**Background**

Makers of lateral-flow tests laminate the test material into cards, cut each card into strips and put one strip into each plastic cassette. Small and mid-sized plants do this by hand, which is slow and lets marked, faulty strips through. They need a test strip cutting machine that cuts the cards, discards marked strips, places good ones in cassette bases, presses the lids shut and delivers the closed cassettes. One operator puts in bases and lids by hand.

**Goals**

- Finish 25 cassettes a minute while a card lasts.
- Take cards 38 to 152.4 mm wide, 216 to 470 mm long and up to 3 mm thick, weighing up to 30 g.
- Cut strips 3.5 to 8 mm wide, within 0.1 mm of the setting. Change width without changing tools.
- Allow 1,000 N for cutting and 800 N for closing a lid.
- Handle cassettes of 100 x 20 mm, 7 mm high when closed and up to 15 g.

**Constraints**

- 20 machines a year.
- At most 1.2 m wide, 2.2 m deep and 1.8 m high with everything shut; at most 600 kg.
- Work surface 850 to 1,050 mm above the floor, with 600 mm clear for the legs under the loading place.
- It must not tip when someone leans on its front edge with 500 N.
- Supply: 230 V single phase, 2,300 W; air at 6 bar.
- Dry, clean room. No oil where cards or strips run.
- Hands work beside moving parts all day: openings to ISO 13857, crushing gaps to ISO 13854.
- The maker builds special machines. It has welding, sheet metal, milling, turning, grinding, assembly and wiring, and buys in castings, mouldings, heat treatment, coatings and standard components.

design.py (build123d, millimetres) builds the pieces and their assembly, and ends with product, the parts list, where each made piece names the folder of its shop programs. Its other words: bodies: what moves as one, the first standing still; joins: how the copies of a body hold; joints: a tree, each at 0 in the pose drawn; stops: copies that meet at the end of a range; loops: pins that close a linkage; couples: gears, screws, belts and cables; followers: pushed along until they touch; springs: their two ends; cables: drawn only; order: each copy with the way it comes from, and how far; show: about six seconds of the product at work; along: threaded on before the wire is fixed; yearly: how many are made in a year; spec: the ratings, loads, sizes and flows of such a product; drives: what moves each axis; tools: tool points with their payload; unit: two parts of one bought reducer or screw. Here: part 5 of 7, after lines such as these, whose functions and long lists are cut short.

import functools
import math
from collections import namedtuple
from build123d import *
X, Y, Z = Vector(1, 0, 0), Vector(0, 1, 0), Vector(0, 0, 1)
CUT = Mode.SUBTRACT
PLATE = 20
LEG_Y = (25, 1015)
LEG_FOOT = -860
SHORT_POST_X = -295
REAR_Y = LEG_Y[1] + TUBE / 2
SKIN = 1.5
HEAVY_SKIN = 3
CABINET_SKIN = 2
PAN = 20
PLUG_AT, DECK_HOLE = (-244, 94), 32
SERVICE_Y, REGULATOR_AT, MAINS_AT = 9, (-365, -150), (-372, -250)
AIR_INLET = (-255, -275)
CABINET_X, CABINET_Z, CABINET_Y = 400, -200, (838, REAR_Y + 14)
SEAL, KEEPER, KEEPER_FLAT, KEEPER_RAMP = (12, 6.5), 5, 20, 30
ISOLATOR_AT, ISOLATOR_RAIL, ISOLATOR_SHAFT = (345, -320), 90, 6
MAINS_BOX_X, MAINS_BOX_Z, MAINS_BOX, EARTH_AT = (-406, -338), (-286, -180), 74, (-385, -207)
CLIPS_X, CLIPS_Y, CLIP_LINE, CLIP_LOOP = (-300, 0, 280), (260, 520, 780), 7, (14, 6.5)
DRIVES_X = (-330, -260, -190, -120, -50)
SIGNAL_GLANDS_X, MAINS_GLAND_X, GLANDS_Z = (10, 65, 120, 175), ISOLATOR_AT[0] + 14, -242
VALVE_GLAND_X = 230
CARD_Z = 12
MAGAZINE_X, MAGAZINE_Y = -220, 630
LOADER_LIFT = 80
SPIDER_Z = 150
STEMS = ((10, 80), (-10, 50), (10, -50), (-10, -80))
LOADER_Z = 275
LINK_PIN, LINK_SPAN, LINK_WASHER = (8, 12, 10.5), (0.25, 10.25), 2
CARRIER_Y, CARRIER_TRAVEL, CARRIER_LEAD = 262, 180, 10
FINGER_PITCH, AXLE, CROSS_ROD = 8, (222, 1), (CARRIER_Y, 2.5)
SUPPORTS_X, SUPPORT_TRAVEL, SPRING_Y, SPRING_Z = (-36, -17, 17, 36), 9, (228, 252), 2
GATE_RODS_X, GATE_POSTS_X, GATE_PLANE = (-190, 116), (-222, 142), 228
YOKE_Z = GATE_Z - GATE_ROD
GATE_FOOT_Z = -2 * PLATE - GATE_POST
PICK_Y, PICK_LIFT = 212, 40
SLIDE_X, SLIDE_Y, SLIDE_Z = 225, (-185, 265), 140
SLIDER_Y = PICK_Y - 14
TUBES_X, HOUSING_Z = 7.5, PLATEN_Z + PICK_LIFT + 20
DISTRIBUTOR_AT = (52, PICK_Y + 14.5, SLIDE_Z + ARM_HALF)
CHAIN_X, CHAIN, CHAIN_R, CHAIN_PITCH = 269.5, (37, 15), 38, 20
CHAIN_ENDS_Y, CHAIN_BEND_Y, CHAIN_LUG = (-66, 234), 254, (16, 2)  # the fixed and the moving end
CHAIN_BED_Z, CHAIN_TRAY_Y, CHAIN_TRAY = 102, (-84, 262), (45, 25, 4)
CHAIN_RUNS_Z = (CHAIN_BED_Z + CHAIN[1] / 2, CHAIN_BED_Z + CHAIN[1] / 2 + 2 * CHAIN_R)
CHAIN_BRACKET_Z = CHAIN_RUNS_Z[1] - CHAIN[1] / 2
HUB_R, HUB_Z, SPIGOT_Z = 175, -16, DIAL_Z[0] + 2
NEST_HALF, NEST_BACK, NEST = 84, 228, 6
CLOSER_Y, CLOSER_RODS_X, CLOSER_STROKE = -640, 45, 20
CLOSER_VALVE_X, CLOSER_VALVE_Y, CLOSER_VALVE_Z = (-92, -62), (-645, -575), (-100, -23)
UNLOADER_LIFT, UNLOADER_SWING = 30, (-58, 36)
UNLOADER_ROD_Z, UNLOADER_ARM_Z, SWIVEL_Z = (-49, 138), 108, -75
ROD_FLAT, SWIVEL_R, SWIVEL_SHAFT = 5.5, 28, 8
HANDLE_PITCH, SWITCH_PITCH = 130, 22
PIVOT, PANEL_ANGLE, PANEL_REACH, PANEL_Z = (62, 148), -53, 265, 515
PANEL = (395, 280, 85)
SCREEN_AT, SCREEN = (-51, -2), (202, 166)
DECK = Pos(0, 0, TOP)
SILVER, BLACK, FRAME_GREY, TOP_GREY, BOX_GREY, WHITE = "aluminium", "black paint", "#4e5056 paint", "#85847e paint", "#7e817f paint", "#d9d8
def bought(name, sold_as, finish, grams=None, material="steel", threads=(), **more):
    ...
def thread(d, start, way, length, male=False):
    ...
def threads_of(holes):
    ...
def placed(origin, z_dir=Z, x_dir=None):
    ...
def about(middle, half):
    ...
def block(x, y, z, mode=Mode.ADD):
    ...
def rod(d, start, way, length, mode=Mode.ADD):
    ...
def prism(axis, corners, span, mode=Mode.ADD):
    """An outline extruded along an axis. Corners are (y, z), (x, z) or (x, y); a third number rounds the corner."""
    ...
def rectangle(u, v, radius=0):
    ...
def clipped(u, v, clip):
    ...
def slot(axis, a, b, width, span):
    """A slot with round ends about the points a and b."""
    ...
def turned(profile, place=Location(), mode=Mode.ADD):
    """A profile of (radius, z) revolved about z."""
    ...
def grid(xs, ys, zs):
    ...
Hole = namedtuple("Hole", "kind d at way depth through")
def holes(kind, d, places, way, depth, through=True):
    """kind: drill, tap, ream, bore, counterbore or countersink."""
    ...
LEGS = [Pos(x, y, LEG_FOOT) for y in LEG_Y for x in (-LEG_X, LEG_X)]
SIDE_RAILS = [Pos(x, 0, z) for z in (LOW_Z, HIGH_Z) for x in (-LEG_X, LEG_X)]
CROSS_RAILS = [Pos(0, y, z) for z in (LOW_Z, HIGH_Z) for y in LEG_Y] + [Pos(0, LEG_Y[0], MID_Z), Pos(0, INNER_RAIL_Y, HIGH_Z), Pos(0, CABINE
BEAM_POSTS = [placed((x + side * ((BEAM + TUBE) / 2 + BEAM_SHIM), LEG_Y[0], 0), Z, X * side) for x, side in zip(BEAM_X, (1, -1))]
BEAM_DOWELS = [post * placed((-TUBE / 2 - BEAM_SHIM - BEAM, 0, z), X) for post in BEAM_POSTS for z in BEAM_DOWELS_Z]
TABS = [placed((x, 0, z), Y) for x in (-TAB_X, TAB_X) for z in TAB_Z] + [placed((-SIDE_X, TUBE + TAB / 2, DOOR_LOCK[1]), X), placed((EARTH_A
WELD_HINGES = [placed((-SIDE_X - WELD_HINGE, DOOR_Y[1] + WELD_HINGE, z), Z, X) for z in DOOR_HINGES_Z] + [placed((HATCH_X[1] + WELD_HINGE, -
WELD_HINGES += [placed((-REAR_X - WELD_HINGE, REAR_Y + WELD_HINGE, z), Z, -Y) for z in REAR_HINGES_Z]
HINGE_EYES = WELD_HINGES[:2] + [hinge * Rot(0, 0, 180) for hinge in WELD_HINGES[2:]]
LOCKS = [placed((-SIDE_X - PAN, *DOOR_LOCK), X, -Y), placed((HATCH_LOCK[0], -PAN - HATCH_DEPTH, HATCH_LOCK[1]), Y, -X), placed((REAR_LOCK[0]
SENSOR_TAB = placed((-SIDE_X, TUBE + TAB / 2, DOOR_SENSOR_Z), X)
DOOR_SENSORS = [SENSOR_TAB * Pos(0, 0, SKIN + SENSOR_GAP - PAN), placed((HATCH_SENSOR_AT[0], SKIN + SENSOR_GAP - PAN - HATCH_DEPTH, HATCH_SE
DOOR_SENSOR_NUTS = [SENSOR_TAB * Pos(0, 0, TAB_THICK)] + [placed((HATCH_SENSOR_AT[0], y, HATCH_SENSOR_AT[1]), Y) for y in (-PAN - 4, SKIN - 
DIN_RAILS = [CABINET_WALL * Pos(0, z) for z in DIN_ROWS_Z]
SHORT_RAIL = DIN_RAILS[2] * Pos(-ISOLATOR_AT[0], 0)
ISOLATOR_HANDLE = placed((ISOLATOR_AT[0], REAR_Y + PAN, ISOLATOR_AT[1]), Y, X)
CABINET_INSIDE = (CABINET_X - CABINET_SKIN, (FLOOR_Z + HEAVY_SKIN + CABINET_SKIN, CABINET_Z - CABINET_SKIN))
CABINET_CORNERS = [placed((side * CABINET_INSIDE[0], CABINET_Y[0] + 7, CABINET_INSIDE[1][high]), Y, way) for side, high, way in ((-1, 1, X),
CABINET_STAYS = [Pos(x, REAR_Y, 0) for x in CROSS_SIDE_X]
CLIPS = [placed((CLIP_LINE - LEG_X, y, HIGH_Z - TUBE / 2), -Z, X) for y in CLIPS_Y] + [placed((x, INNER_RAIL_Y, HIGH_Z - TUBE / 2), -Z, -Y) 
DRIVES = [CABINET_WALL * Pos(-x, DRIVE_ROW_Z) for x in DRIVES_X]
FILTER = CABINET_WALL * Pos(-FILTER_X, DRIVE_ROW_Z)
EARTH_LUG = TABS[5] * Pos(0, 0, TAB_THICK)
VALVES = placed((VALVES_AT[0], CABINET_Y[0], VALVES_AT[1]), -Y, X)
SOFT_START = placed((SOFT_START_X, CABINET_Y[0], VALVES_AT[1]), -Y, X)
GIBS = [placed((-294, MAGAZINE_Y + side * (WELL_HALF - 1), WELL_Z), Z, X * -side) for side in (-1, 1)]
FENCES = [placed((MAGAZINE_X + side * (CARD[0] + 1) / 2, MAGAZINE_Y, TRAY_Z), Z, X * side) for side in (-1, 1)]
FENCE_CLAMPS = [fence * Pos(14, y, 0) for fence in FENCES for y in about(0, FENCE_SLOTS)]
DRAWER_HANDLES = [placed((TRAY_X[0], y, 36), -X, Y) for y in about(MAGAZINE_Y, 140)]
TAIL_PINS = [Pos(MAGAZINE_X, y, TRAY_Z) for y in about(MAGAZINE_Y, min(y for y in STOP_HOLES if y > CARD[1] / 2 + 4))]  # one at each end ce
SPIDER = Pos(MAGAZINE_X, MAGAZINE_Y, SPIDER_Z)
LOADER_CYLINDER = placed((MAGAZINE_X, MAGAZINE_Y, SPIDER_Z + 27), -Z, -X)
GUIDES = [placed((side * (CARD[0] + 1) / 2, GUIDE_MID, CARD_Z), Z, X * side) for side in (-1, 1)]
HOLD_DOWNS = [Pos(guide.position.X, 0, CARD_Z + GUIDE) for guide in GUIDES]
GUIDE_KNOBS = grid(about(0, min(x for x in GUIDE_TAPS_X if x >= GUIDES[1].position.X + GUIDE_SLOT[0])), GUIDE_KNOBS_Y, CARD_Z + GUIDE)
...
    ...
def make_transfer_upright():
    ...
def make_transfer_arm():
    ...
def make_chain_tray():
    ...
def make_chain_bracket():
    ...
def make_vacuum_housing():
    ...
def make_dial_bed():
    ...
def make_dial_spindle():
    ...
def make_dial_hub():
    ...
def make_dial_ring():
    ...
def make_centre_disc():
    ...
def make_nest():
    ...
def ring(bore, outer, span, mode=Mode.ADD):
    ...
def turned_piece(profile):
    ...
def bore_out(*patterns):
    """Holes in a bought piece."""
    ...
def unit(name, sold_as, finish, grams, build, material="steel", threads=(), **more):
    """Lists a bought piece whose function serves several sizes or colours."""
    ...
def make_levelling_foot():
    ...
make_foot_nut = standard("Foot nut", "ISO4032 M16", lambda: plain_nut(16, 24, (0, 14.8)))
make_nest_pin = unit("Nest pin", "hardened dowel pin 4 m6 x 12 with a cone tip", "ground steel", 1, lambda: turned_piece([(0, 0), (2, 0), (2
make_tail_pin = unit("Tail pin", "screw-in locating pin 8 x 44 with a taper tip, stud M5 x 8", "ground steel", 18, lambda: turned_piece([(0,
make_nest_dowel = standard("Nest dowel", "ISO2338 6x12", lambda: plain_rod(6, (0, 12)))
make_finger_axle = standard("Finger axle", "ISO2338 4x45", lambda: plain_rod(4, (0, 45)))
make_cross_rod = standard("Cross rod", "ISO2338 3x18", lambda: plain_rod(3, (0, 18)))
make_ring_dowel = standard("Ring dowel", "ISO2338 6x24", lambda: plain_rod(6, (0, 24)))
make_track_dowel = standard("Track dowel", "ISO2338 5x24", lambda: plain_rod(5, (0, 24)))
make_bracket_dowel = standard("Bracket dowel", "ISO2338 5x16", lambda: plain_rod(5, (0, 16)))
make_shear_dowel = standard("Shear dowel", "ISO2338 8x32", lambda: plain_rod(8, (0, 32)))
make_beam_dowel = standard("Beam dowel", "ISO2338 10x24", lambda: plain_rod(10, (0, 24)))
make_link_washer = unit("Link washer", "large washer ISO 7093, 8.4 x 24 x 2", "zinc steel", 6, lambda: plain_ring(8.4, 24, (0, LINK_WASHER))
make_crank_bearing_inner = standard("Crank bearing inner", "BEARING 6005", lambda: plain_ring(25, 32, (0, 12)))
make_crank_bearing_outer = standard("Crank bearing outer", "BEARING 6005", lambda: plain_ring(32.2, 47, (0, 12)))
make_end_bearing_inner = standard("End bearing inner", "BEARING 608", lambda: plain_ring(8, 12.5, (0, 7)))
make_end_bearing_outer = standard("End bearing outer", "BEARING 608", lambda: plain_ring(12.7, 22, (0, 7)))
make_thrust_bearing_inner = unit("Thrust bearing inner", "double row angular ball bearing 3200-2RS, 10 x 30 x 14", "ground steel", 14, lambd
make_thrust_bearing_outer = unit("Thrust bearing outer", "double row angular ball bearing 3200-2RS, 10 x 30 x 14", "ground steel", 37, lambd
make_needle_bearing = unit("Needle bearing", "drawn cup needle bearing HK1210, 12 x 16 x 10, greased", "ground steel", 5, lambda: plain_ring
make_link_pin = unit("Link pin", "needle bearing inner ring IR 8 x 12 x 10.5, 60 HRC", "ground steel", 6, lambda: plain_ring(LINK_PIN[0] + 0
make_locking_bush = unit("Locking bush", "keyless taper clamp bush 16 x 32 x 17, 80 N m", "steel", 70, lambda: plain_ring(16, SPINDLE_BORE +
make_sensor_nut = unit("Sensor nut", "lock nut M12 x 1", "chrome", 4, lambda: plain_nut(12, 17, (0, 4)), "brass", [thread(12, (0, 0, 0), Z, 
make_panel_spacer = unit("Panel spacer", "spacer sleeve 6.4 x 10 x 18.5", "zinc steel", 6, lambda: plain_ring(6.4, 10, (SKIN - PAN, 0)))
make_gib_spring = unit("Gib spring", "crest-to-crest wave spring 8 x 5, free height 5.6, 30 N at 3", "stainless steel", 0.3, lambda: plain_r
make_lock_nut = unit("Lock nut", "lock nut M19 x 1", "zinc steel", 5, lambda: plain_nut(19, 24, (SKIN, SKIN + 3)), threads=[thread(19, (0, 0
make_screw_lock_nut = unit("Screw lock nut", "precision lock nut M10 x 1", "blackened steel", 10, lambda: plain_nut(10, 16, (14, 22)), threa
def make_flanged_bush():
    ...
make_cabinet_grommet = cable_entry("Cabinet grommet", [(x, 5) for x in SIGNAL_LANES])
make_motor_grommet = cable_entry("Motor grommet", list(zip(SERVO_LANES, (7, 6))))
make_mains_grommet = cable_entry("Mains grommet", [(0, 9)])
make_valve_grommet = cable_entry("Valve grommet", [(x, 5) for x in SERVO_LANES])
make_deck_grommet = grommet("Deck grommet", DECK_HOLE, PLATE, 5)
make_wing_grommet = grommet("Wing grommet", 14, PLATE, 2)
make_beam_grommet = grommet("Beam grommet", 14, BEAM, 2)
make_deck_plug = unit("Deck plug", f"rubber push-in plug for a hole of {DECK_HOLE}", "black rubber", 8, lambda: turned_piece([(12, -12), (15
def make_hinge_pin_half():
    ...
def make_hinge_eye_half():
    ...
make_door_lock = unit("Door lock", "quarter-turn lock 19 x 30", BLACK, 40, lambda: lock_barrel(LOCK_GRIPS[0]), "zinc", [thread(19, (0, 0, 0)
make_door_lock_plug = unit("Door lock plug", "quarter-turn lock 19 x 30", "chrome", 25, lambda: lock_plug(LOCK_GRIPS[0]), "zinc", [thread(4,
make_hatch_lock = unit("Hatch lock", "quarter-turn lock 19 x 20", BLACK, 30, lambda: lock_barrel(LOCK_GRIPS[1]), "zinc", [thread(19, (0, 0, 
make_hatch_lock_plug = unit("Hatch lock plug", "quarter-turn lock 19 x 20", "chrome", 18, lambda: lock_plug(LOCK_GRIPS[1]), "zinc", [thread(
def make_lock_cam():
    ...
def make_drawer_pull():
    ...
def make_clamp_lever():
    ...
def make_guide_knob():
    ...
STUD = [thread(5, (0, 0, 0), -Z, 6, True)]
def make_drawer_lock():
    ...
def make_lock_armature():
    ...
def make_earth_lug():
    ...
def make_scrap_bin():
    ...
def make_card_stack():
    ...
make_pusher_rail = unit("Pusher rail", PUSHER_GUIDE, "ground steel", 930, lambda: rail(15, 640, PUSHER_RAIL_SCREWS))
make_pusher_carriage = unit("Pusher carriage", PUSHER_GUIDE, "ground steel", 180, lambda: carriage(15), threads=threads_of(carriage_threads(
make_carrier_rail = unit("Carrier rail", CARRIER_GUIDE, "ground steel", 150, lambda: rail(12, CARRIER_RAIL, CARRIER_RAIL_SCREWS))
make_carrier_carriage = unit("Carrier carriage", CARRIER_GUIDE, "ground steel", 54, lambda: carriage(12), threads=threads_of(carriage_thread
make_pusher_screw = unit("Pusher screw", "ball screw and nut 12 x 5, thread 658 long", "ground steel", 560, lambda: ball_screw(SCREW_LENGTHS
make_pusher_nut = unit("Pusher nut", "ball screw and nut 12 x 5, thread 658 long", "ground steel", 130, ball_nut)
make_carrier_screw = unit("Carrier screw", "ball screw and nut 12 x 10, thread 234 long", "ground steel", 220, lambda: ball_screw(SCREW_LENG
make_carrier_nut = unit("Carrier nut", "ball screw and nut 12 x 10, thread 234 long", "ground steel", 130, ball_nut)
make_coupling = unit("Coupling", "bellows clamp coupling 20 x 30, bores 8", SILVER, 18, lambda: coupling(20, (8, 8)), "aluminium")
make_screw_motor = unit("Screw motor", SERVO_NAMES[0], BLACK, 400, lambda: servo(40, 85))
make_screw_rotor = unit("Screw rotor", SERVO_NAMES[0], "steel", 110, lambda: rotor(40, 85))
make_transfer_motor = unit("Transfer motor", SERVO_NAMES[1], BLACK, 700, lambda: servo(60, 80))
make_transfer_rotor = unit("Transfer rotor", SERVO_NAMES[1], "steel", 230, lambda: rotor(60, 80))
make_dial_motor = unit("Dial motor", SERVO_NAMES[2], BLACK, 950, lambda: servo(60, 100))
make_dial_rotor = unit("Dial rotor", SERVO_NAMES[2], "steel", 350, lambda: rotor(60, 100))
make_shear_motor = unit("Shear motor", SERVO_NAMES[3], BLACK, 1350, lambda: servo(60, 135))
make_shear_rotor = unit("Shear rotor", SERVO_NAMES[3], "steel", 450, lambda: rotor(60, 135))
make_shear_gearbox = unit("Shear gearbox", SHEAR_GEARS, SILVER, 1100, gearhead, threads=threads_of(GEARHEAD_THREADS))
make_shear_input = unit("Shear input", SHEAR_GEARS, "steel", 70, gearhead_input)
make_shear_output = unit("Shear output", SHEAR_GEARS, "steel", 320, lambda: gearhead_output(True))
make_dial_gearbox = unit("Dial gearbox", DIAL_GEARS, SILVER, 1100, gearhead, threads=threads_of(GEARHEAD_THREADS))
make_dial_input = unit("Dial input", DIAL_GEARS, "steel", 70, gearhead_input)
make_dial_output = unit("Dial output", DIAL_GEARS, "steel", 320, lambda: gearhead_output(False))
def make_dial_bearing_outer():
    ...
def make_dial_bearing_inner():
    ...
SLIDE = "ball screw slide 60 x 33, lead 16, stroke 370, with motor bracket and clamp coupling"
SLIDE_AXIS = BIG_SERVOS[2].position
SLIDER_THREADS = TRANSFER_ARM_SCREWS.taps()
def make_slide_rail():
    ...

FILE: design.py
@bought("Slide screw", SLIDE, "ground steel", 450)
def make_slide_screw():
    with BuildPart() as screw:
        rod(10, SLIDE_AXIS - Y * 10, -Y, SLIDE_AXIS.Y - SLIDE_Y[0] - 1)
        rod(12, (SLIDE_AXIS.X, SLIDE_Y[0] + 0.1, SLIDE_Z), Y, SLIDE_Y[1] - SLIDE_Y[0] - 0.2)
        rod(30, SLIDE_AXIS - Y * 10, -Y, 36)
        rod(14, SLIDE_AXIS, -Y, 31, CUT)
    return screw.part


@bought("Slider", SLIDE, "ground steel", 400, threads=threads_of(SLIDER_THREADS))
def make_slider():
    with BuildPart() as slider:
        block((SLIDE_X - 33, SLIDE_X - 7.05), about(SLIDER_Y, 38), about(SLIDE_Z, 18.5))
        rod(12.1, (SLIDE_AXIS.X, SLIDER_Y - 38, SLIDE_Z), Y, 76, CUT)
        bore_out(SLIDER_THREADS)
    return slider.part


def drag_chain(side):
    """The part that lies on the tray (-1) or the part that travels (1)."""
    (width, height), (fixed, moving), (low, high), middle = CHAIN, CHAIN_ENDS_Y, CHAIN_RUNS_Z, sum(CHAIN_RUNS_Z) / 2
    with BuildPart() as chain:
        with BuildLine() as path:
            Line((CHAIN_X, fixed, low), (CHAIN_X, CHAIN_BEND_Y, low))
            ThreePointArc((CHAIN_X, CHAIN_BEND_Y, low), (CHAIN_X, CHAIN_BEND_Y + CHAIN_R, middle), (CHAIN_X, CHAIN_BEND_Y, high))
            Line((CHAIN_X, CHAIN_BEND_Y, high), (CHAIN_X, moving, high))
        with BuildSketch(Plane(origin=(CHAIN_X, fixed, low), x_dir=X, z_dir=Y)):
            Rectangle(width, height)
            Rectangle(width - 7, height - 5, mode=CUT)
        run = path.wire()
        sweep(path=run)
        for k in range(1, round(run.length / CHAIN_PITCH)):  # the gaps between the links' cross bars, and their seams
            along = k * CHAIN_PITCH / run.length
            link_place = placed(run @ along, run % along, X)
            with Locations(link_place):
                Box(width - 7, height + 4, CHAIN_PITCH / 2, mode=CUT)
            with Locations(*[link_place * Pos(x, 0) for x in about(0, width / 2)]):
                Box(2, height + 4, 1, mode=CUT)
        for y, z in zip(CHAIN_ENDS_Y, (CHAIN_BED_Z, CHAIN_BRACKET_Z)):
            block(about(CHAIN_X, width / 2), (y - CHAIN_LUG[0], y), (z, z + CHAIN_LUG[1]))
        bore_out(CHAIN_SCREWS.clear(0, 1))
        split(bisect_by=Plane.XY.offset(CHAIN_BED_Z + height + 0.2 + 0.1 * side), keep=Keep.TOP if side > 0 else Keep.BOTTOM)
    return chain.part


DRAG_CHAIN = "drag chain 37 x 15, inside 30 x 10, bend radius 38, 23 links of 20, with end lugs"
make_chain_run = unit("Chain run", DRAG_CHAIN, "black plastic", 100, lambda: drag_chain(-1), "PA6")
make_chain_loop = unit("Chain loop", DRAG_CHAIN, "black plastic", 40, lambda: drag_chain(1), "PA6")


# Compact cylinders, ISO 21287: side, length without the stroke, holes apart, their thread, rod, its overhang, its thread
COMPACT = {12: (27.5, 35, 16, 4, 6, 4.5, 3), 16: (29, 35, 18, 4, 8, 4.5, 4), 50: (65.5, 45, 46.5, 8, 16, 8, 10)}


def compact_threads(bore, stroke):
    _, length, apart, d, _, out, rod_thread = COMPACT[bore]
    corners = about(0, apart / 2)
    return holes("tap", d, grid(corners, corners, 0), Z, 2 * d) + holes("tap", d, grid(corners, corners, length + stroke), -Z, 2 * d), holes("tap", rod_thread, [(0, 0, length + stroke + out)], -Z, 8 + rod_thread)


def compact_body(bore, stroke):
    side, length, _, _, piston_rod, *_ = COMPACT[bore]
    with BuildPart() as body:
        prism("z", rectangle(about(0, side / 2), about(0, side / 2), 0.1 * side), (0, length + stroke))
        rod(bore + 0.1, (0, 0, 10), Z, stroke + 10, CUT)
        rod(piston_rod + 0.05, (0, 0, 10), Z, length + stroke, CUT)
        bore_out(compact_threads(bore, stroke)[0], holes("drill", 5, grid(0, -side / 2, (6, length + stroke - 6)), Y, 4.5))
    return body.part

def compact_rod(bore, stroke):
    _, length, _, _, piston_rod, out, _ = COMPACT[bore]
    with BuildPart() as piston:
        rod(bore, (0, 0, 10), Z, 10)
        rod(piston_rod, (0, 0, 10), Z, length + stroke + out - 10)
        bore_out(compact_threads(bore, stroke)[1])
    return piston.part


def compact_cylinder(name, bore, stroke, grams, kind="compact"):
    sold_as, (in_body, in_rod) = f"{kind} air cylinder {bore} x {stroke}, with reed switches", compact_threads(bore, stroke)
    return (unit(f"{name} cylinder", sold_as, SILVER, grams[0], lambda: compact_body(bore, stroke), "aluminium", threads_of(in_body)),
            unit(f"{name} piston", sold_as, "stainless steel", grams[1], lambda: compact_rod(bore, stroke), threads=threads_of(in_rod)))


make_finger_cylinder, make_finger_piston = compact_cylinder("Finger", 12, 5, (65, 9))
make_gate_cylinder, make_gate_piston = compact_cylinder("Gate", 16, 10, (81, 14))
make_closer_cylinder, make_closer_piston = compact_cylinder("Closer", 50, CLOSER_STROKE + 5, (550, 150), "low-friction compact")  # runs at the low pressure of the approach; the guide stops it, not its end cap

# Twin-rod cylinders: width, thickness, length without the stroke, rod, rods apart, plate, screw
TWIN = {10: (46, 17, 55, 6, 20, 8, 4), 15: (54, 20, 60, 8, 25, 10, 5)}


def twin_threads(bore):
    width, *_, plate, d = TWIN[bore]
    return holes("tap", d, grid(about(0, width / 2 - 5), 0, 9 + plate), -Z, plate)


def twin_body(bore, stroke, end_lock):
    width, thick, length, piston_rod, apart, *_ = TWIN[bore]
    with BuildPart() as body:
        prism("z", clipped(about(0, width / 2), about(0, thick / 2), 1), (-length - stroke, 0))
        for x in about(0, apart / 2):
            rod(piston_rod + 0.05, (x, 0, 0), -Z, length + stroke - 5, CUT)
        if end_lock:
            rod(16, (apart / 2, -thick / 2, 14 - length - stroke), -Y, 12)
        bore_out((TWIN_SCREWS if bore == 15 else PICK_CYLINDER_SCREWS).clear())
    return body.part


def twin_rods(bore, stroke):
    width, thick, length, piston_rod, apart, plate, _ = TWIN[bore]
    with BuildPart() as rods:
        block(about(0, width / 2 - 1), about(0, thick / 2 - 1), (9, 9 + plate))
        for x in about(0, apart / 2):
            rod(piston_rod, (x, 0, 9), -Z, length + stroke + 4)
        bore_out(twin_threads(bore))
    return rods.part


def twin_cylinder(name, bore, stroke, grams, end_lock=False):
    sold_as = f"twin-rod guided air cylinder {bore} x {stroke}, with reed switches" + " and a sprung end lock that holds 98 N retracted, without air" * end_lock
    return (unit(f"{name} cylinder", sold_as, SILVER, grams[0], lambda: twin_body(bore, stroke, end_lock), "aluminium"),
            unit(f"{name} rods", sold_as, "chrome", grams[1], lambda: twin_rods(bore, stroke), threads=threads_of(twin_threads(bore))))


make_loader_cylinder, make_loader_rods = twin_cylinder("Loader", 15, LOADER_LIFT, (345, 130), end_lock=True)
make_pickup_cylinder, make_pickup_rods = twin_cylinder("Pickup", 10, PICK_LIFT, (150, 55))
make_unloader_cylinder, make_unloader_rods = twin_cylinder("Unloader", 15, UNLOADER_LIFT, (220, 90))

RODLESS = "rodless guided air cylinder 16 x 220, cushioned, with reed switches"
RODLESS_Y = (MAGAZINE_Y + 34, MAGAZINE_Y + 62)


@bought("Rodless cylinder", RODLESS, SILVER, 800, "aluminium", threads_of(RODLESS_SCREWS.taps()))
def make_rodless_cylinder():
    with BuildPart() as body:
        block((MAGAZINE_X - 45, 45), (RODLESS_Y[0], RODLESS_Y[1] - 12), about(LOADER_Z, 20))
        block((MAGAZINE_X - 45, 45), RODLESS_Y, about(LOADER_Z, 15))
        for span in ((MAGAZINE_X - 70, MAGAZINE_X - 45), (45, 70)):
            block(span, (RODLESS_Y[0] - 6, RODLESS_Y[1]), about(LOADER_Z, 22))
        bore_out(RODLESS_SCREWS.taps())
    return body.part


@bought("Rodless table", RODLESS, "#9a9a98 aluminium", 260, "aluminium", threads_of(ADAPTER_SCREWS.taps()))
def make_rodless_table():
    span = about(MAGAZINE_X, 45)
    with BuildPart() as table:
        block(span, (RODLESS_Y[0] - 12, RODLESS_Y[1] - 6), about(LOADER_Z, 26))
        block(span, (RODLESS_Y[0] - 0.05, RODLESS_Y[1] - 11.95), about(LOADER_Z, 20.05), CUT)
        block(span, RODLESS_Y, about(LOADER_Z, 15.5), CUT)
        bore_out(ADAPTER_SCREWS.taps())
    return table.part


SWIVEL = "vane rotary air actuator 56, 0.8 N m at 2 bar, ball bearings for 100 N along, stops with shock absorbers for 0.25 J"


@bought("Swivel", SWIVEL, SILVER, 330, "aluminium", threads_of(SWIVEL_SCREWS.taps()))
def make_swivel():
    bore = SWIVEL_SHAFT / 2 + 0.03
    with BuildPart() as body:
        turned([(0, SWIVEL_Z - 45), (SWIVEL_R, SWIVEL_Z - 45), (SWIVEL_R, SWIVEL_Z), (7, SWIVEL_Z), (7, SWIVEL_Z + 4), (bore, SWIVEL_Z + 4), (bore, SWIVEL_Z - 15), (10.05, SWIVEL_Z - 15), (10.05, SWIVEL_Z - 35), (0, SWIVEL_Z - 35)])
        bore_out(SWIVEL_SCREWS.taps())
    return body.part


@bought("Swivel shaft", SWIVEL, "steel", 40)
def make_swivel_shaft():
    r = SWIVEL_SHAFT / 2
    with BuildPart() as shaft:
        turned([(0, SWIVEL_Z - 34.95), (10, SWIVEL_Z - 34.95), (10, SWIVEL_Z - 15.05), (r, SWIVEL_Z - 15.05), (r, SWIVEL_Z + 24), (0, SWIVEL_Z + 24)])
    return shaft.part


@bought("Rod clevis", "miniature rod clevis, stud M3, pin 3", "zinc steel", 2, threads=[thread(3, (0, 0, 0), -Z, 6, True)])
def make_rod_clevis():
    with BuildPart() as clevis:
        turned([(0, -6), (1.5, -6), (1.5, 0), (3.6, 0), (3.6, 8), (0, 8)])
        block(about(0, 1.6), about(0, 4), (1.3, 8), CUT)
        slot("x", (-0.15, 5), (0.15, 5), 3.06, about(0, 4))
    return clevis.part


@bought("Loader stem", "vacuum cup 15 on a sprung stem M8, for hose 6", "chrome", 35, threads=[thread(8, (0, 0, 0), Z, 20, True)])
def make_loader_stem():
    lip = CARD_Z + LOADER_LIFT + 0.1 - SPIDER_Z
    with BuildPart() as stem:
        turned([(1.5, lip + 3), (7, lip), (7.5, lip + 0.5), (4, lip + 5), (4, lip + 12), (3, lip + 12), (3, -4), (6, -4), (6, 0), (4, 0), (4, 20), (3.5, 20), (3.5, 48), (1.5, 48)])
    return stem.part


def suction_tube(cup, stem, length):
    with BuildPart() as tube:
        turned([(stem / 4, 5), (2.5, 5), (2.5, 0), (3.5, 0), (3.5, -1), (stem / 2, -1), (stem / 2, 4 - length), (cup / 2, -length), (cup / 2 - 0.4, -length), (stem / 4, 3 - length)])
    return tube.part


make_pickup_tube = unit("Pickup tube", "vacuum pad 2.5 on a sprung stem M5 x 20", "stainless steel", 1.5, lambda: suction_tube(2.5, 2.4, 20), threads=[thread(5, (0, 0, 0), Z, 5, True)])
make_unloader_cup = unit("Unloader cup", "vacuum cup 14 on a sprung stem M5 x 30", "stainless steel", 5, lambda: suction_tube(14, 4, 30), threads=[thread(5, (0, 0, 0), Z, 5, True)])


@bought("Hose fitting", "push-in fitting M5 for hose 4", "white plastic", 3, threads=[thread(5, (0, 0, 0), -Z, 4, True)])
def make_hose_fitting():
    with BuildPart() as fitting:
        turned([(1, -4), (2.5, -4), (2.5, 0), (4.5, 0), (4.5, 14), (2.05, 14), (2.05, 4), (1, 4)])
    return fitting.part


@bought("Inlet fitting", "push-in fitting G1/4 for hose 8", "chrome", 15, "brass", [thread(13.16, (0, 0, 0), -Z, 8, True)])
def make_inlet_fitting():
    with BuildPart() as fitting:
        turned([(3.5, -8), (6.58, -8), (6.58, 0), (8, 0), (8, 22), (4.05, 22), (4.05, 6), (3.5, 6)])
    return fitting.part


@bought("Distributor", "push-in air distributor, one inlet and two outlets, stud M5", "black plastic", 12, "PA6", STUD)
def make_distributor():
    with BuildPart() as body:
        block(about(0, TUBES_X + 6), about(0, 6), (0, 16))
        rod(5, (0, 0, 0), -Z, 6)
    return body.part


@bought("Ejector", "vacuum ejector 0.7 with vacuum switch and four outlets, each with a flow check that shuts an open cup", "black plastic", 60, "PA6", threads_of(EJECTOR_SCREWS.taps()))
def make_ejector():
    with BuildPart() as ejector:
        prism("z", rectangle((-56, -34), about(0, 19), 2), (8, 52))
        bore_out(EJECTOR_SCREWS.taps())
    return ejector.part


@bought("Air coupling", "quick coupling G1/4", "chrome", 110, "brass", [thread(13.16, (0, 0, 0), -Z, 10, True)])
def make_air_coupling():
    with BuildPart() as socket:
        turned([(4, -10), (6.58, -10), (6.58, 0), (12, 0), (12, 14), (15, 14), (15, 40), (13.5, 42), (6, 42), (6, 20), (4, 20)])
    return socket.part


REGULATOR = "filter regulator G1/4 with gauge and lockable shut-off valve"


@bought("Regulator", REGULATOR, "#77797f aluminium", 380, "aluminium", threads_of(REGULATOR_SCREWS.taps()))
def make_regulator():
    x, z = REGULATOR_AT
    with BuildPart() as body:
        prism("y", rectangle(about(x, 24), (z - 18, z + 42), 3), (SERVICE_Y - 38, SERVICE_Y))
        rod(30, (x, SERVICE_Y - 19, z + 42), Z, 22)
        rod(32, (x, SERVICE_Y - 19, z - 18), -Z, 42)
        bore_out(REGULATOR_SCREWS.taps())
    return body.part


@bought("Gauge", REGULATOR, "chrome", 40)
def make_gauge():
    with BuildPart() as gauge:
        turned([(0, 0), (16, 0), (16, 12), (14, 12), (14, 10), (0, 10)], placed((REGULATOR_AT[0], SERVICE_Y - 38, REGULATOR_AT[1] + 12), -Y))
    return gauge.part


@bought("Valve terminal", "valve terminal 24 V, EtherCAT: nine valves with exhaust throttles, three regulator plates, two ejectors with vacuum switches, pressure switch, 24 inputs", "#3b6fb5 plastic", 2400, "aluminium")
def make_valve_terminal():
    with BuildPart() as terminal:
        block(about(0, 116), about(0, 55), (0, 3))
        block(about(0, 100), about(0, 55), (3, 30))
        for k in range(11):
            block(about(-90 + 18 * k, 8), about(0, 48), (30, 62))
        bore_out(VALVE_SCREWS.clear())
    return terminal.part


@bought("Soft-start valve", "soft-start and dump valve G1/4, 24 V, two channels, monitored: fills through its throttle to 3 bar before it opens", "#3b6fb5 plastic", 420, "aluminium")
def make_soft_start_valve():
    with BuildPart() as soft_start:
        block(about(0, 20), about(0, 52), (0, 3))
        block(about(0, 20), about(0, 35), (3, 55))
        rod(16, (0, -15, 55), Z, 30)  # silencer
        rod(8, (0, 18, 55), Z, 8)  # throttle
        bore_out(SOFT_START_SCREWS.clear())
    return soft_start.part


@bought("Closer valve", "two-pressure press valve 24 V with quick exhaust, two channels, monitored: 0.3 bar to approach, full pressure on a safe signal", "#3b6fb5 plastic", 380, "aluminium")
def make_closer_valve():
    with BuildPart() as press_valve:
        block(CLOSER_VALVE_X, CLOSER_VALVE_Y, CLOSER_VALVE_Z)
        rod(14, (sum(CLOSER_VALVE_X) / 2, sum(CLOSER_VALVE_Y) / 2, CLOSER_VALVE_Z[0]), -Z, 28)  # silencer
        bore_out(CLOSER_VALVE_SCREWS.clear())
    return press_valve.part


# Electrical parts


def barrel_switch():
    with BuildPart() as switch:
        turned([(0, 0), (6, 0), (6, 50), (5, 50), (5, 60), (0, 60)])
    return switch.part


SENSOR_THREAD = [thread(12, (0, 0, 0), Z, 50, True)]
make_proximity_switch = unit("Proximity switch", "inductive proximity switch M12 x 1, 4 mm on all metals, 24 V PNP", "chrome", 30, barrel_switch, "brass", SENSOR_THREAD)
make_safety_sensor = unit("Safety sensor", "fail-safe inductive switch M12 x 1, 4 mm, 24 V, two channels", "chrome", 30, barrel_switch, "brass", SENSOR_THREAD)


def optical_sensor():
    with BuildPart() as sensor:
        prism("z", rectangle(about(0, 18), (-24, 10), 2), (0, 20))
        bore_out(SENSOR_SCREWS.clear())
    return sensor.part


make_mark_sensor = unit("Mark sensor", "colour mark sensor 24 V PNP", "black plastic", 60, optical_sensor, "ABS")
make_nest_sensor = unit("Nest sensor", "laser distance sensor 24 V PNP, 50 to 150 mm", "black plastic", 60, optical_sensor, "ABS")  # sees that a base lies in the nest


def wall_unit(width, height, depth):
    with BuildPart() as case:
        block(about(0, width / 2), about(0, 90), (0, 3))
        block(about(0, width / 2), about(0, height / 2), (3, depth))
        for y in (-45, 0, 45):
            block(about(0, 8), about(y, 16), (depth, depth + 8))
        bore_out(DRIVE_SCREWS.clear())
    return case.part


make_servo_drive = unit("Servo drive", "servo drive 230 V, to 400 W, 8.4 A peak, safe torque off, safely limited speed and torque, brake output", "#30343a plastic", 1100, lambda: wall_unit(50, 148, 130), "ABS")
make_mains_filter = unit("Mains filter", "mains filter 250 V 10 A", "zinc steel", 700, lambda: wall_unit(60, 140, 45))


def top_hat(length, pattern):
    side = [(13.5, 0), (13.5, 6.5), (17.5, 6.5), (17.5, 7.5), (12.5, 7.5), (12.5, 1)]
    with BuildPart() as hat:
        prism("x", side + [(-u, v) for u, v in side[::-1]], about(0, length / 2))
        bore_out(pattern.clear())
    return hat.part


make_din_rail = unit("DIN rail", "top-hat rail 35 x 7.5 x 700, EN 60715", "zinc steel", 240, lambda: top_hat(700, DIN_SCREWS))
make_isolator_rail = unit("Isolator rail", f"top-hat rail 35 x 7.5 x {ISOLATOR_RAIL}, EN 60715", "zinc steel", 30, lambda: top_hat(ISOLATOR_RAIL, SHORT_RAIL_SCREWS))


def din_module(width, height, depth):
    with BuildPart() as module:
        prism("x", [(-height / 2, 4), (height / 2, 4), (height / 2, 0.7 * depth), (22, 0.7 * depth), (22, depth), (-22, depth), (-22, 0.7 * depth), (-height / 2, 0.7 * depth)], about(0, width / 2))
        block(about(0, width / 2), about(0, 13.6), (4, 7.5), CUT)
        block(about(0, width / 2), about(0, 17.5), (6.5, 7.5), CUT)
    return module.part


make_plc = unit("PLC", "PLC 24 V, 40 inputs, 24 outputs, EtherCAT motion, Ethernet, DIN rail clip", "#30343a plastic", 900, lambda: din_module(160, 90, 80), "ABS")
make_safety_relay = unit("Safety relay", "configurable safety relay 24 V, 20 safe inputs, 4 safe outputs, monitored reset, DIN rail clip", "yellow plastic", 260, lambda: din_module(45, 100, 115), "ABS")
make_contactor = unit("Contactor", "contactor 12 A, coil 24 V, DIN rail clip", "grey plastic", 480, lambda: din_module(45, 78, 90), "ABS")
make_power_supply = unit("Power supply", "power supply 230 V to 24 V 10 A, DIN rail clip", SILVER, 1000, lambda: din_module(63, 125, 115), "aluminium")
make_breaker = unit("Breaker", "circuit breaker 2-pole C10, DIN rail clip", "white plastic", 240, lambda: din_module(36, 85, 72), "ABS")
make_terminals = unit("Terminals", "three-tier terminal blocks 1.5 mm2 with earth terminals and fused 24 V ways, 138 ways, DIN rail clip", "grey plastic", 650, lambda: din_module(240, 60, 48), "PA6")
DIN_MODULES = {"PLC-1": (0, -230), "Safety relay-1": (0, -100), "Terminals-1": (0, 90), "Contactor-1": (1, -280), "Contactor-2": (1, -200), "Power supply-1": (1, -60), "Breaker-1": (1, 200), "Isolator-1": (2, ISOLATOR_AT[0])}
RAIL_NAMES = ("DIN rail-1", "DIN rail-2", "Isolator rail-1")


def on_din(name):
    row, x = DIN_MODULES[name]
    return DECK * DIN_RAILS[row] * Pos(-x, 0)


@bought("Isolator", "isolator 2-pole 25 A with an extension shaft 6 x 6, DIN rail clip", "red plastic", 290, "ABS")
def make_isolator():
    body = din_module(54, 85, 80)
    with BuildPart() as isolator:
        add(body)
        block(about(0, ISOLATOR_SHAFT / 2), about(0, ISOLATOR_SHAFT / 2), (80, REAR_Y + PAN - 4 - CABINET_Y[0] - CABINET_SKIN))
    return isolator.part


@bought("Isolator handle", "door-coupling rotary handle 66 x 66 for a shaft 6 x 6, takes three padlocks, holds the door shut at ON", "red plastic", 90, "PA6")
def make_isolator_handle():
    with BuildPart() as handle:
        prism("z", rectangle(about(0, 33), about(0, 33), 4), (0, 9))
        turned([(0, -16), (10, -16), (10, 0), (26, 0), (26, 12), (23, 16), (0, 16)])
        prism("z", rectangle(about(0, 7), about(0, 26), 4), (16, 34))
        block(about(0, ISOLATOR_SHAFT / 2 + 0.2), about(0, ISOLATOR_SHAFT / 2 + 0.2), (-16, 0), CUT)
        bore_out(ISOLATOR_HANDLE_SCREWS.clear())
    return handle.part


@bought("Door seal", "self-adhesive EPDM foam strip 12 x 6.5", "black rubber", 35, "foam")
def make_door_seal():
    def rim(by):
        return rectangle(about(0, CABINET_INSIDE[0] + by), (CABINET_INSIDE[1][0] - by, CABINET_INSIDE[1][1] + by))
    span = (REAR_Y + PAN - SKIN - SEAL[1], REAR_Y + PAN - SKIN)
    with BuildPart() as seal:
        prism("y", rim((CABINET_SKIN + SEAL[0]) / 2), span)
        prism("y", rim((CABINET_SKIN - SEAL[0]) / 2), span, CUT)
    return seal.part


@bought("Mains box", "terminal cover 68 x 106 x 74, IP54, with a cable gland M20 that grips a cable of 9", "light grey plastic", 95, "PC V0", threads_of(MAINS_BOX_SCREWS.taps()))
def make_mains_box():
    """Shuts in the inlet's terminals and the earth stud"""
    plate, wall, (x, z) = SERVICE_Y + HEAVY_SKIN, 2.5, MAINS_AT
    with BuildPart() as cover:
        prism("y", rectangle(MAINS_BOX_X, MAINS_BOX_Z, 4), (plate, plate + MAINS_BOX))
        prism("y", rectangle(*[(low + wall, high - wall) for low, high in (MAINS_BOX_X, MAINS_BOX_Z)], 1.5), (plate, plate + MAINS_BOX - wall), CUT)
        for seat in MAINS_BOX_SCREWS.seats:
            rod(10, (seat.X, plate, seat.Z), Y, MAINS_BOX)
        rod(22, (x, plate + MAINS_BOX, z), Y, 20)
        rod(9, (x, plate + MAINS_BOX - wall, z), Y, 20 + wall, CUT)
        bore_out(MAINS_BOX_SCREWS.taps())
    return cover.part


@bought("Cable clip", "rubber-lined P-clip for a cable of 9, M5", "zinc steel", 6)
def make_cable_clip():
    reach, height = CLIP_LOOP
    with BuildPart() as clip:
        block((-6, reach), about(0, 6), (0, 1))
        rod(2 * height - 0.4, (reach, -6, height), Y, 12)
        rod(9, (reach, -6, height), Y, 12, CUT)
        bore_out(CLIP_SCREWS.clear())
    return clip.part


def panel_body(profile, face=0):
    """The part of a button or socket that passes through its hole of 22.3."""
    with BuildPart() as body:
        turned([(0, -24), (11, -24), (11, face), *profile])
    return body.part


BARREL = [thread(22, (0, 0, 0), -Z, 24, True)]
STOP = "emergency stop button 22 mm, 40 mm head, 2 NC"
make_stop_body = unit("Stop body", STOP, "chrome", 30, lambda: panel_body([(14.75, 1), (14.75, 9), (0, 9)], 1), threads=BARREL)
make_stop_head = unit("Stop head", STOP, "#5e0a14 plastic", 15, lambda: turned_piece([(0, 9), (17, 9), (17, 26), (20, 28), (20, 34), (16, 38), (0, 39)]), "PC")
make_start_bezel = unit("Start bezel", "push button 22 mm, green, 2 NO", "black plastic", 25, lambda: panel_body([(17, 0), (16, 8), (0, 8)]), threads=BARREL)
make_start_cap = unit("Start cap", "push button 22 mm, green, 2 NO", "#2f9a78 plastic", 3, lambda: turned_piece([(0, 8), (11.5, 8), (11, 12), (0, 13)]), "PC")
make_off_bezel = unit("Off bezel", "lit push button 22 mm, amber, 24 V, 1 NC", "#c8402a plastic", 25, lambda: panel_body([(17, 0), (16, 8), (0, 8)]), threads=BARREL)
make_off_cap = unit("Off cap", "lit push button 22 mm, amber, 24 V, 1 NC", "#ffb020 plastic", 3, lambda: turned_piece([(0, 8), (12.5, 8), (12, 14), (0, 15)]), "PC")
SOCKET = [(17, 0), (17, 8), (11, 8), (11, 2), (0, 2)]
make_mains_inlet = unit("Mains inlet", "locking mains inlet 250 V 16 A with earth", "black plastic", 30, lambda: panel_body(SOCKET), "PA6", BARREL)
make_foot_socket = unit("Foot socket", "panel socket 24 V, 4 poles, for a footswitch", "black plastic", 25, lambda: panel_body(SOCKET), "PA6", BARREL)


@bought("Terminal collar", "fixing ring M22 x 1.5 with terminal block", "black plastic", 25, "PA6", [thread(22, (0, 0, 0), -Z, 10)])
def make_terminal_collar():
    with BuildPart() as collar:
        rod(29, (0, 0, 0), -Z, 24)
        block(about(0, 10), about(0, 14), (-44, -24))
        rod(22, (0, 0, 0), -Z, 23, CUT)
    return collar.part


BOX_THREADS = STOP_BOX_SCREWS.taps()


@bought("Stop box", "plastic enclosure 70 x 78 x 85 with brass inserts and a membrane gland", "#c9ccd4 plastic", 130, "ABS", threads_of(BOX_THREADS))
def make_stop_box():
    with BuildPart() as box:
        prism("z", rectangle(about(0, 35), about(0, 39), 3), (-85, 0))
        prism("z", clipped(about(0, 32), about(0, 36), 17), (-82, 0), CUT)
        bore_out(BOX_THREADS, holes("drill", 5.2, [(35, 0, -65)], -X, 3))
    return box.part


CASE_THREADS = FACE_SCREWS.taps() + [Hole("tap", 5, Vector(side * PANEL[0] / 2, y, -30), X * -side, 8, True) for side in (-1, 1) for y in about(0, HANDLE_PITCH / 2)] + holes("tap", 6, [(seat.X - PANEL_REACH, seat.Z - PANEL_Z, -PANEL[2]) for seat in PANEL_ARM_SCREWS.seats], Z, 14)


@bought("Panel case", "cast aluminium operator enclosure 395 x 280 x 82", "#d8d8d6 paint", 2600, "aluminium", threads_of(CASE_THREADS))
def make_panel_case():
    u, v = about(0, PANEL[0] / 2), about(0, PANEL[1] / 2)
    with BuildPart() as case:
        prism("z", rectangle(u, v, 10), (-PANEL[2], -3))
        fillet(case.faces().sort_by(Axis.Z)[0].edges(), 5)
        prism("z", clipped((u[0] + 3, u[1] - 3), (v[0] + 3, v[1] - 3), 28), (3 - PANEL[2], -3), CUT)
        for hole in CASE_THREADS[4:]:
            rod(14, hole.at + hole.way, hole.way, hole.depth + 1)
        bore_out(CASE_THREADS, holes("drill", 22, [CASE_HOLE], Z, 3))
    return case.part


TOUCHSCREEN = "touchscreen 7 inch, 24 V 12 W, Ethernet"


@bought("Screen bezel", TOUCHSCREEN, "#c4c5ca plastic", 850, "ABS", threads_of(SCREEN_SCREWS.taps()))
def make_screen_bezel():
    x, y = SCREEN_AT
    with BuildPart() as bezel:
        prism("z", rectangle(about(x, SCREEN[0] / 2), about(y, SCREEN[1] / 2), 4), (0, 8))
        chamfer(bezel.faces().sort_by(Axis.Z)[-1].edges(), 1.5)
        prism("z", rectangle(about(x, SCREEN[0] / 2 - 14), about(y, SCREEN[1] / 2 - 9), 3), (-45, 0))
        block(about(x, 73), about(y, 55), (5, 8), CUT)
        bore_out(SCREEN_SCREWS.taps())
    return bezel.part


@bought("Screen glass", TOUCHSCREEN, "#8a7fb0 plastic", 60, "glass")
def make_screen_glass():
    with BuildPart() as glass:
        block(about(SCREEN_AT[0], 73), about(SCREEN_AT[1], 55), (5, 6))
    return glass.part


@bought("Shaft collar", "shaft collar 30 x 46 x 13", "chrome", 90, threads=[thread(5, (23, 0, 6.5), -X, 8)])
def make_shaft_collar():
    with BuildPart() as collar:
        ring(30.05, 46, (0, 13))
        rod(5, (23, 0, 6.5), -X, 10, CUT)
    return collar.part


make_post_cap = unit("Post cap", "rubber cable outlet cap for tube 30", "black rubber", 15, lambda: turned_piece([(9, -12), (11.7, -12), (12.3, -10), (12.3, 0), (19, 0), (19, 12), (16, 15), (9, 15)]), "rubber")

STACK_LIGHT, TIER = "stack light 32 mm, 24 V, four tiers, stud M5", 33
make_beacon_base = unit("Beacon base", STACK_LIGHT, "chrome", 90, lambda: turned_piece([(0, -6), (2.5, -6), (2.5, 0), (15, 0), (15, 46), (0, 46)]), "aluminium", STUD)
make_red_tier, make_green_tier, make_blue_tier, make_amber_tier = [unit(f"{colour} tier", STACK_LIGHT, f"{shade} plastic", 20, lambda: turned_piece([(0, 0), (15, 0), (16, 1), (16, TIER - 1), (15, TIER), (0, TIER)]), "PC") for colour, shade in (("Red", "#a01022"), ("Green", "#1d7a56"), ("Blue", "#14509e"), ("Amber", "#c85a10"))]
make_beacon_cap = unit("Beacon cap", STACK_LIGHT, "chrome", 10, lambda: turned_piece([(0, 0), (16, 0), (16, 9), (13, 12), (0, 12)]), "aluminium")
TIERS = [BEACON * Pos(0, 0, 46 + TIER * k) for k in range(5)]


if __name__ == "__main__":
    assembly = Compound(children=[
        *[DECK * place * make_leg() for place in LEGS],  # Leg
        *[DECK * place * make_foot_plate() for place in LEGS],  # Foot plate
        *[place * Pos(0, 0, -LEG_FOOT) * make_levelling_foot() for place in LEGS],  # Levelling foot
        *[DECK * place * Pos(0, 0, -24.8) * make_foot_nut() for place in LEGS],  # Foot nut
        *[DECK * place * make_side_rail() for place in SIDE_RAILS],  # Side rail
        *[DECK * place * make_cross_rail() for place in CROSS_RAILS],  # Cross rail
        DECK * Pos(SHORT_POST_X, LEG_Y[0]) * make_short_post(),  # Short post-1
        *[DECK * place * make_beam_post() for place in BEAM_POSTS],  # Beam post
        *[DECK * place * make_frame_tab() for place in TABS],  # Frame tab
        DECK * SENSOR_TAB * make_sensor_tab(),  # Sensor tab-1
        DECK * make_service_plate(),  # Service plate-1
        DECK * make_inlet_block(),  # Inlet block-1
        DECK * placed((AIR_INLET[0], SERVICE_Y, AIR_INLET[1]), -Y) * make_air_coupling(),  # Air coupling-1
        DECK * placed((AIR_INLET[0], SERVICE_Y + 20, AIR_INLET[1]), Y) * make_inlet_fitting(),  # Inlet fitting-1
        DECK * make_inner_guard(),  # Inner guard-1
        DECK * make_regulator(),  # Regulator-1
        DECK * make_gauge(),  # Gauge-1
        DECK * MAINS * make_mains_inlet(),  # Mains inlet-1
        DECK * make_floor_pan(),  # Floor pan-1
        DECK * make_bin_stand(),  # Bin stand-1
        DECK * make_bin_tray(),  # Bin tray-1
        DECK * make_scrap_bin(),  # Scrap bin-1
        DECK * make_door(),  # Door-1
        DECK * make_front_panel(),  # Front panel-1
        *[DECK * place * make_panel_spacer() for place in TABS[:4]],  # Panel spacer
        DECK * make_hatch(),  # Hatch-1
        DECK * make_side_panel(),  # Side panel-1
        DECK * make_rear_panel(),  # Rear panel-1
        *[DECK * place * make_hinge_pin_half() for place in WELD_HINGES],  # Hinge pin half
        *[DECK * place * make_hinge_eye_half() for place in HINGE_EYES],  # Hinge eye half
        *[DECK * place * make_door_lock() for place in LOCKS[::2]],  # Door lock
        *[DECK * place * make_door_lock_plug() for place in LOCKS[::2]],  # Door lock plug
        DECK * LOCKS[1] * make_hatch_lock(),  # Hatch lock-1
        DECK * LOCKS[1] * make_hatch_lock_plug(),  # Hatch lock plug-1
        *[DECK * place * make_lock_nut() for place in LOCKS],  # Lock nut
        *[DECK * place * make_lock_cam() for place in CAM_SCREWS.on],  # Lock cam
        DECK * make_left_beam(),  # Left beam-1
        DECK * make_right_beam(),  # Right beam-1
        *[DECK * place * make_beam_dowel() for place in BEAM_DOWELS],  # Beam dowel
        *[DECK * place * make_beam_shim() for place in BEAM_POSTS],  # Beam shim
        DECK * make_box_front(),  # Box front-1
        DECK * make_box_floor(),  # Box floor-1
        *[DECK * place * make_foot_socket() for place in FOOT_SOCKETS],  # Foot socket
        DECK * make_deck(),  # Deck-1
        DECK * Pos(*PLUG_AT) * make_deck_plug(),  # Deck plug-1
        *[DECK * Pos(x, y, -PLATE) * make_deck_grommet() for x, y in CABLE_HOLES],  # Deck grommet
        DECK * make_wing(),  # Wing-1
        *[DECK * Pos(x, y, -PLATE) * make_wing_grommet() for x, y, _ in WING_HOLES],  # Wing grommet
        *[DECK * placed(at, X) * make_beam_grommet() for at in BEAM_HOLES],  # Beam grommet

        DECK * make_cabinet(),  # Cabinet-1
        *[DECK * place * make_cabinet_corner() for place in CABINET_CORNERS],  # Cabinet corner
        DECK * make_cabinet_keeper(),  # Cabinet keeper-1
        *[DECK * place * make_cabinet_stay() for place in CABINET_STAYS],  # Cabinet stay
        DECK * make_door_seal(),  # Door seal-1
        DECK * make_mains_box(),  # Mains box-1
        *[DECK * place * make_cable_clip() for place in CLIPS],  # Cable clip
        DECK * placed((VALVE_GLAND_X, CABINET_Y[0], GLANDS_Z), Y, X) * make_valve_grommet(),  # Valve grommet-1
        *[DECK * placed((x, CABINET_Y[0], GLANDS_Z), Y, X) * make_cabinet_grommet() for x in SIGNAL_GLANDS_X],  # Cabinet grommet
        *[DECK * placed((x, CABINET_Y[0], GLANDS_Z), Y, X) * make_motor_grommet() for x in DRIVES_X],  # Motor grommet
        DECK * placed((MAINS_GLAND_X, CABINET_Y[0], GLANDS_Z), Y, X) * make_mains_grommet(),  # Mains grommet-1
        *[DECK * place * make_din_rail() for place in DIN_RAILS[:2]],  # DIN rail
        *[DECK * place * make_servo_drive() for place in DRIVES],  # Servo drive
        DECK * FILTER * make_mains_filter(),  # Mains filter-1
        DECK * EARTH_LUG * make_earth_lug(),  # Earth lug-1
        DECK * VALVES * make_valve_terminal(),  # Valve terminal-1
        DECK * SOFT_START * make_soft_start_valve(),  # Soft-start valve-1
        DECK * make_closer_valve(),  # Closer valve-1
        on_din("PLC-1") * make_plc(),  # PLC-1
        on_din("Safety relay-1") * make_safety_relay(),  # Safety relay-1
        on_din("Contactor-1") * make_contactor(),  # Contactor-1
        on_din("Contactor-2") * make_contactor(),  # Contactor-2

        on_din("Power supply-1") * make_power_supply(),  # Power supply-1
        on_din("Terminals-1") * make_terminals(),  # Terminals-1
        on_din("Breaker-1") * make_breaker(),  # Breaker-1
        on_din("Isolator-1") * make_isolator(),  # Isolator-1
        DECK * SHORT_RAIL * make_isolator_rail(),  # Isolator rail-1
        DECK * ISOLATOR_HANDLE * make_isolator_handle(),  # Isolator handle-1
        *[DECK * place * make_proximity_switch() for place in SENSORS],  # Proximity switch
        *[DECK * place * make_safety_sensor() for place in DOOR_SENSORS],  # Safety sensor
        *[DECK * place * make_sensor_nut() for place in SENSOR_NUTS + DOOR_SENSOR_NUTS],  # Sensor nut

        DECK * make_well_floor(),  # Well floor-1
        *[DECK * place * make_gib() for place in GIBS],  # Gib
        DECK * make_tray(),  # Tray-1
        DECK * make_drawer_lock(),  # Drawer lock-1
        DECK * make_lock_armature(),  # Lock armature-1
        *[DECK * place * make_tail_pin() for place in TAIL_PINS],  # Tail pin
        DECK * make_drawer_front(),  # Drawer front-1
        *[DECK * place * make_drawer_pull() for place in DRAWER_HANDLES],  # Drawer pull
        *[DECK * place * make_fence() for place in FENCES],  # Fence
        *[DECK * place * Pos(0, 0, 6) * make_clamp_lever() for place in FENCE_CLAMPS],  # Clamp lever
        DECK * make_card_stack(),  # Card stack-1
        DECK * make_loader_post(),  # Loader post-1
        DECK * make_loader_beam(),  # Loader beam-1
        DECK * make_rodless_cylinder(),  # Rodless cylinder-1
        DECK * make_rodless_table(),  # Rodless table-1
        DECK * make_loader_adapter(),  # Loader adapter-1
        DECK * LOADER_CYLINDER * make_loader_cylinder(),  # Loader cylinder-1
        DECK * LOADER_CYLINDER * make_loader_rods(),  # Loader rods-1
        DECK * SPIDER * make_spider(),  # Spider-1
        *[DECK * SPIDER * Pos(x, y) * make_loader_stem() for x, y in STEMS],  # Loader stem
        DECK * SPIDER * make_ejector(),  # Ejector-1

        DECK * make_track(),  # Track-1
        *[DECK * place * make_card_guide() for place in GUIDES],  # Card guide
        DECK * HOLD_DOWNS[0] * make_left_hold_down(),  # Left hold-down-1
        DECK * HOLD_DOWNS[1] * make_right_hold_down(),  # Right hold-down-1
        *[DECK * Pos(*at) * make_guide_knob() for at in GUIDE_KNOBS],  # Guide knob
        DECK * PUSHER_RAIL * make_pusher_rail(),  # Pusher rail-1
        DECK * PUSHER_CARRIAGE * make_pusher_carriage(),  # Pusher carriage-1
        DECK * make_nut_block(),  # Nut block-1
        DECK * make_pusher_arm(),  # Pusher arm-1
        DECK * make_pusher_finger(),  # Pusher finger-1
        DECK * SCREW_AXES[0] * make_pusher_screw(),  # Pusher screw-1
        DECK * NUTS[0] * make_pusher_nut(),  # Pusher nut-1
        DECK * SCREW_AXES[1] * make_carrier_screw(),  # Carrier screw-1
        DECK * NUTS[1] * make_carrier_nut(),  # Carrier nut-1
        *[DECK * place * make_motor_block() for place in SCREW_DRIVES],  # Motor block
        *[DECK * place * make_retainer() for place in SCREW_DRIVES],  # Retainer
        *[DECK * place * make_end_block() for place in END_BLOCKS],  # End block
        *[DECK * axis * make_thrust_bearing_inner() for axis in SCREW_AXES],  # Thrust bearing inner
        *[DECK * axis * make_thrust_bearing_outer() for axis in SCREW_AXES],  # Thrust bearing outer
        *[DECK * axis * Pos(0, 0, -length - 7) * make_end_bearing_inner() for axis, length in zip(SCREW_AXES, SCREW_LENGTHS)],  # End bearing inner
        *[DECK * axis * Pos(0, 0, -length - 7) * make_end_bearing_outer() for axis, length in zip(SCREW_AXES, SCREW_LENGTHS)],  # End bearing outer
        *[DECK * axis * make_screw_lock_nut() for axis in SCREW_AXES],  # Screw lock nut
        *[DECK * axis * Pos(0, 0, 33) * make_coupling() for axis in SCREW_AXES],  # Coupling
        *[DECK * place * make_screw_motor() for place in SMALL_SERVOS],  # Screw motor
        *[DECK * place * make_screw_rotor() for place in SMALL_SERVOS],  # Screw rotor

        DECK * make_base_plate(),  # Base plate-1
        DECK * make_die_holder(),  # Die holder-1
        DECK * make_cleat(),  # Cleat-1
        *[DECK * place * make_shear_dowel() for place in DIE_PINS + CLEAT_DOWELS],  # Shear dowel
        DECK * SHEAR_FACE * make_die(),  # Die-1
        DECK * SHEAR_FACE * make_blade(),  # Blade-1
        *[DECK * place * make_blade_track() for place in TRACKS],  # Blade track
        *[DECK * place * make_blade_gib() for place in TRACKS],  # Blade gib
        *[DECK * place * make_gib_spring() for place in GIB_SPRINGS],  # Gib spring
        *[DECK * place * make_track_dowel() for place in TRACK_DOWELS],  # Track dowel
        DECK * CRANK * make_crank(),  # Crank-1
        DECK * CRANK_BEARING * make_crank_bearing_inner(),  # Crank bearing inner-1
        DECK * CRANK_BEARING * make_crank_bearing_outer(),  # Crank bearing outer-1
        DECK * LINK_PINS[0] * make_link(),  # Link-1
        *[DECK * place * make_needle_bearing() for place in LINK_PINS],  # Needle bearing
        *[DECK * place * make_link_pin() for place in LINK_PINS],  # Link pin
        *[DECK * place * Pos(0, 0, LINK_PIN[2]) * make_link_washer() for place in LINK_PINS],  # Link washer
        DECK * GEARHEADS[0] * make_shear_gearbox(),  # Shear gearbox-1
        DECK * GEARHEADS[0] * make_shear_input(),  # Shear input-1
        DECK * GEARHEADS[0] * make_shear_output(),  # Shear output-1
        DECK * BIG_SERVOS[0] * make_shear_motor(),  # Shear motor-1
        DECK * BIG_SERVOS[0] * make_shear_rotor(),  # Shear rotor-1
        DECK * make_strip_cover(),  # Strip cover-1
        DECK * MARK_SENSOR * make_mark_sensor(),  # Mark sensor-1

        *[DECK * place * make_carrier_rail() for place in CARRIER_RAILS],  # Carrier rail
        *[DECK * place * make_carrier_carriage() for place in CARRIAGES],  # Carrier carriage
        *[DECK * placed(at, -Z) * make_bracket_dowel() for at in BRACKET_DOWELS],  # Bracket dowel
        DECK * make_carrier(),  # Carrier-1
        DECK * make_platen(),  # Platen-1
        DECK * make_nut_bracket(),  # Nut bracket-1
        DECK * FINGER_CYLINDER * make_finger_cylinder(),  # Finger cylinder-1
        DECK * FINGER_CYLINDER * make_finger_piston(),  # Finger piston-1
        DECK * Pos(0, CARRIER_Y, CROSS_ROD[1] - 5) * make_rod_clevis(),  # Rod clevis-1
        *[DECK * Pos(x, 0) * make_finger() for x in (-FINGER_PITCH, 0, FINGER_PITCH)],  # Finger
        DECK * placed((-22.5, *AXLE), X) * make_finger_axle(),  # Finger axle-1
        DECK * placed((-9, *CROSS_ROD), X) * make_cross_rod(),  # Cross rod-1
        *[DECK * Pos(x, 0) * make_support() for x in SUPPORTS_X],  # Support
        *[DECK * placed((x, SPRING_Y[0], SPRING_Z), Y) * make_support_spring() for x in SUPPORTS_X],  # Support spring
        DECK * make_gate(),  # Gate-1
        *[DECK * Pos(x, GATE_PLANE, YOKE_Z) * make_gate_rod() for x in GATE_RODS_X],  # Gate rod
        *[DECK * Pos(x, GATE_PLANE, GATE_FOOT_Z) * make_gate_post() for x in GATE_POSTS_X],  # Gate post
        *[DECK * place * make_flanged_bush() for place in BUSHES_12],  # Flanged bush
        DECK * make_gate_yoke(),  # Gate yoke-1
        DECK * make_gate_foot(),  # Gate foot-1
        DECK * GATE_CYLINDER * make_gate_cylinder(),  # Gate cylinder-1
        DECK * GATE_CYLINDER * make_gate_piston(),  # Gate piston-1
        DECK * REJECT_SLIDE * make_reject_slide(),  # Reject slide-1

        DECK * make_transfer_upright(),  # Transfer upright-1
        DECK * make_slide_rail(),  # Slide rail-1
        DECK * make_slide_screw(),  # Slide screw-1
        DECK * make_slider(),  # Slider-1
        DECK * BIG_SERVOS[2] * make_transfer_motor(),  # Transfer motor-1
        DECK * BIG_SERVOS[2] * make_transfer_rotor(),  # Transfer rotor-1
        DECK * make_transfer_arm(),  # Transfer arm-1
        DECK * NEST_SENSOR * make_nest_sensor(),  # Nest sensor-1
        DECK * make_chain_tray(),  # Chain tray-1
        DECK * make_chain_bracket(),  # Chain bracket-1
        DECK * make_chain_run(),  # Chain run-1
        DECK * make_chain_loop(),  # Chain loop-1
        DECK * Pos(*DISTRIBUTOR_AT) * make_distributor(),  # Distributor-1
        DECK * PICK_CYLINDER * make_pickup_cylinder(),  # Pickup cylinder-1
        DECK * PICK_CYLINDER * make_pickup_rods(),  # Pickup rods-1
        DECK * make_vacuum_housing(),  # Vacuum housing-1
        *[DECK * Pos(x, PICK_Y, HOUSING_Z) * make_pickup_tube() for x in about(0, TUBES_X)],  # Pickup tube
        *[DECK * place * make_hose_fitting() for place in HOSE_FITTINGS],  # Hose fitting

        DECK * make_dial_bed(),  # Dial bed-1
        DECK * GEARHEADS[1] * make_dial_gearbox(),  # Dial gearbox-1
        DECK * GEARHEADS[1] * make_dial_input(),  # Dial input-1
        DECK * GEARHEADS[1] * make_dial_output(),  # Dial output-1
        DECK * BIG_SERVOS[1] * make_dial_motor(),  # Dial motor-1
        DECK * BIG_SERVOS[1] * make_dial_rotor(),  # Dial rotor-1
        DECK * DIAL_BEARING * make_dial_bearing_outer(),  # Dial bearing outer-1
        DECK * DIAL_BEARING * make_dial_bearing_inner(),  # Dial bearing inner-1
        DECK * DIAL * make_dial_spindle(),  # Dial spindle-1
        DECK * GEARHEADS[1] * Pos(0, 0, 22) * make_locking_bush(),  # Locking bush-1
        DECK * DIAL * make_dial_hub(),  # Dial hub-1
        DECK * DIAL * make_dial_ring(),  # Dial ring-1
        DECK * DIAL * Pos(*RING_DOWEL[:2], HUB_Z) * make_ring_dowel(),  # Ring dowel-1
        DECK * DIAL * make_centre_disc(),  # Centre disc-1
        *[DECK * DIAL * place * make_nest() for place in NEST_PLACES],  # Nest
        *[DECK * DIAL * place * Pos(*at) * make_nest_pin() for place in NEST_PLACES for at in NEST_PINS],  # Nest pin
        *[DECK * DIAL * place * Pos(x, y, -NEST) * make_nest_dowel() for place in NEST_PLACES for x, y, _ in NEST_DOWELS],  # Nest dowel
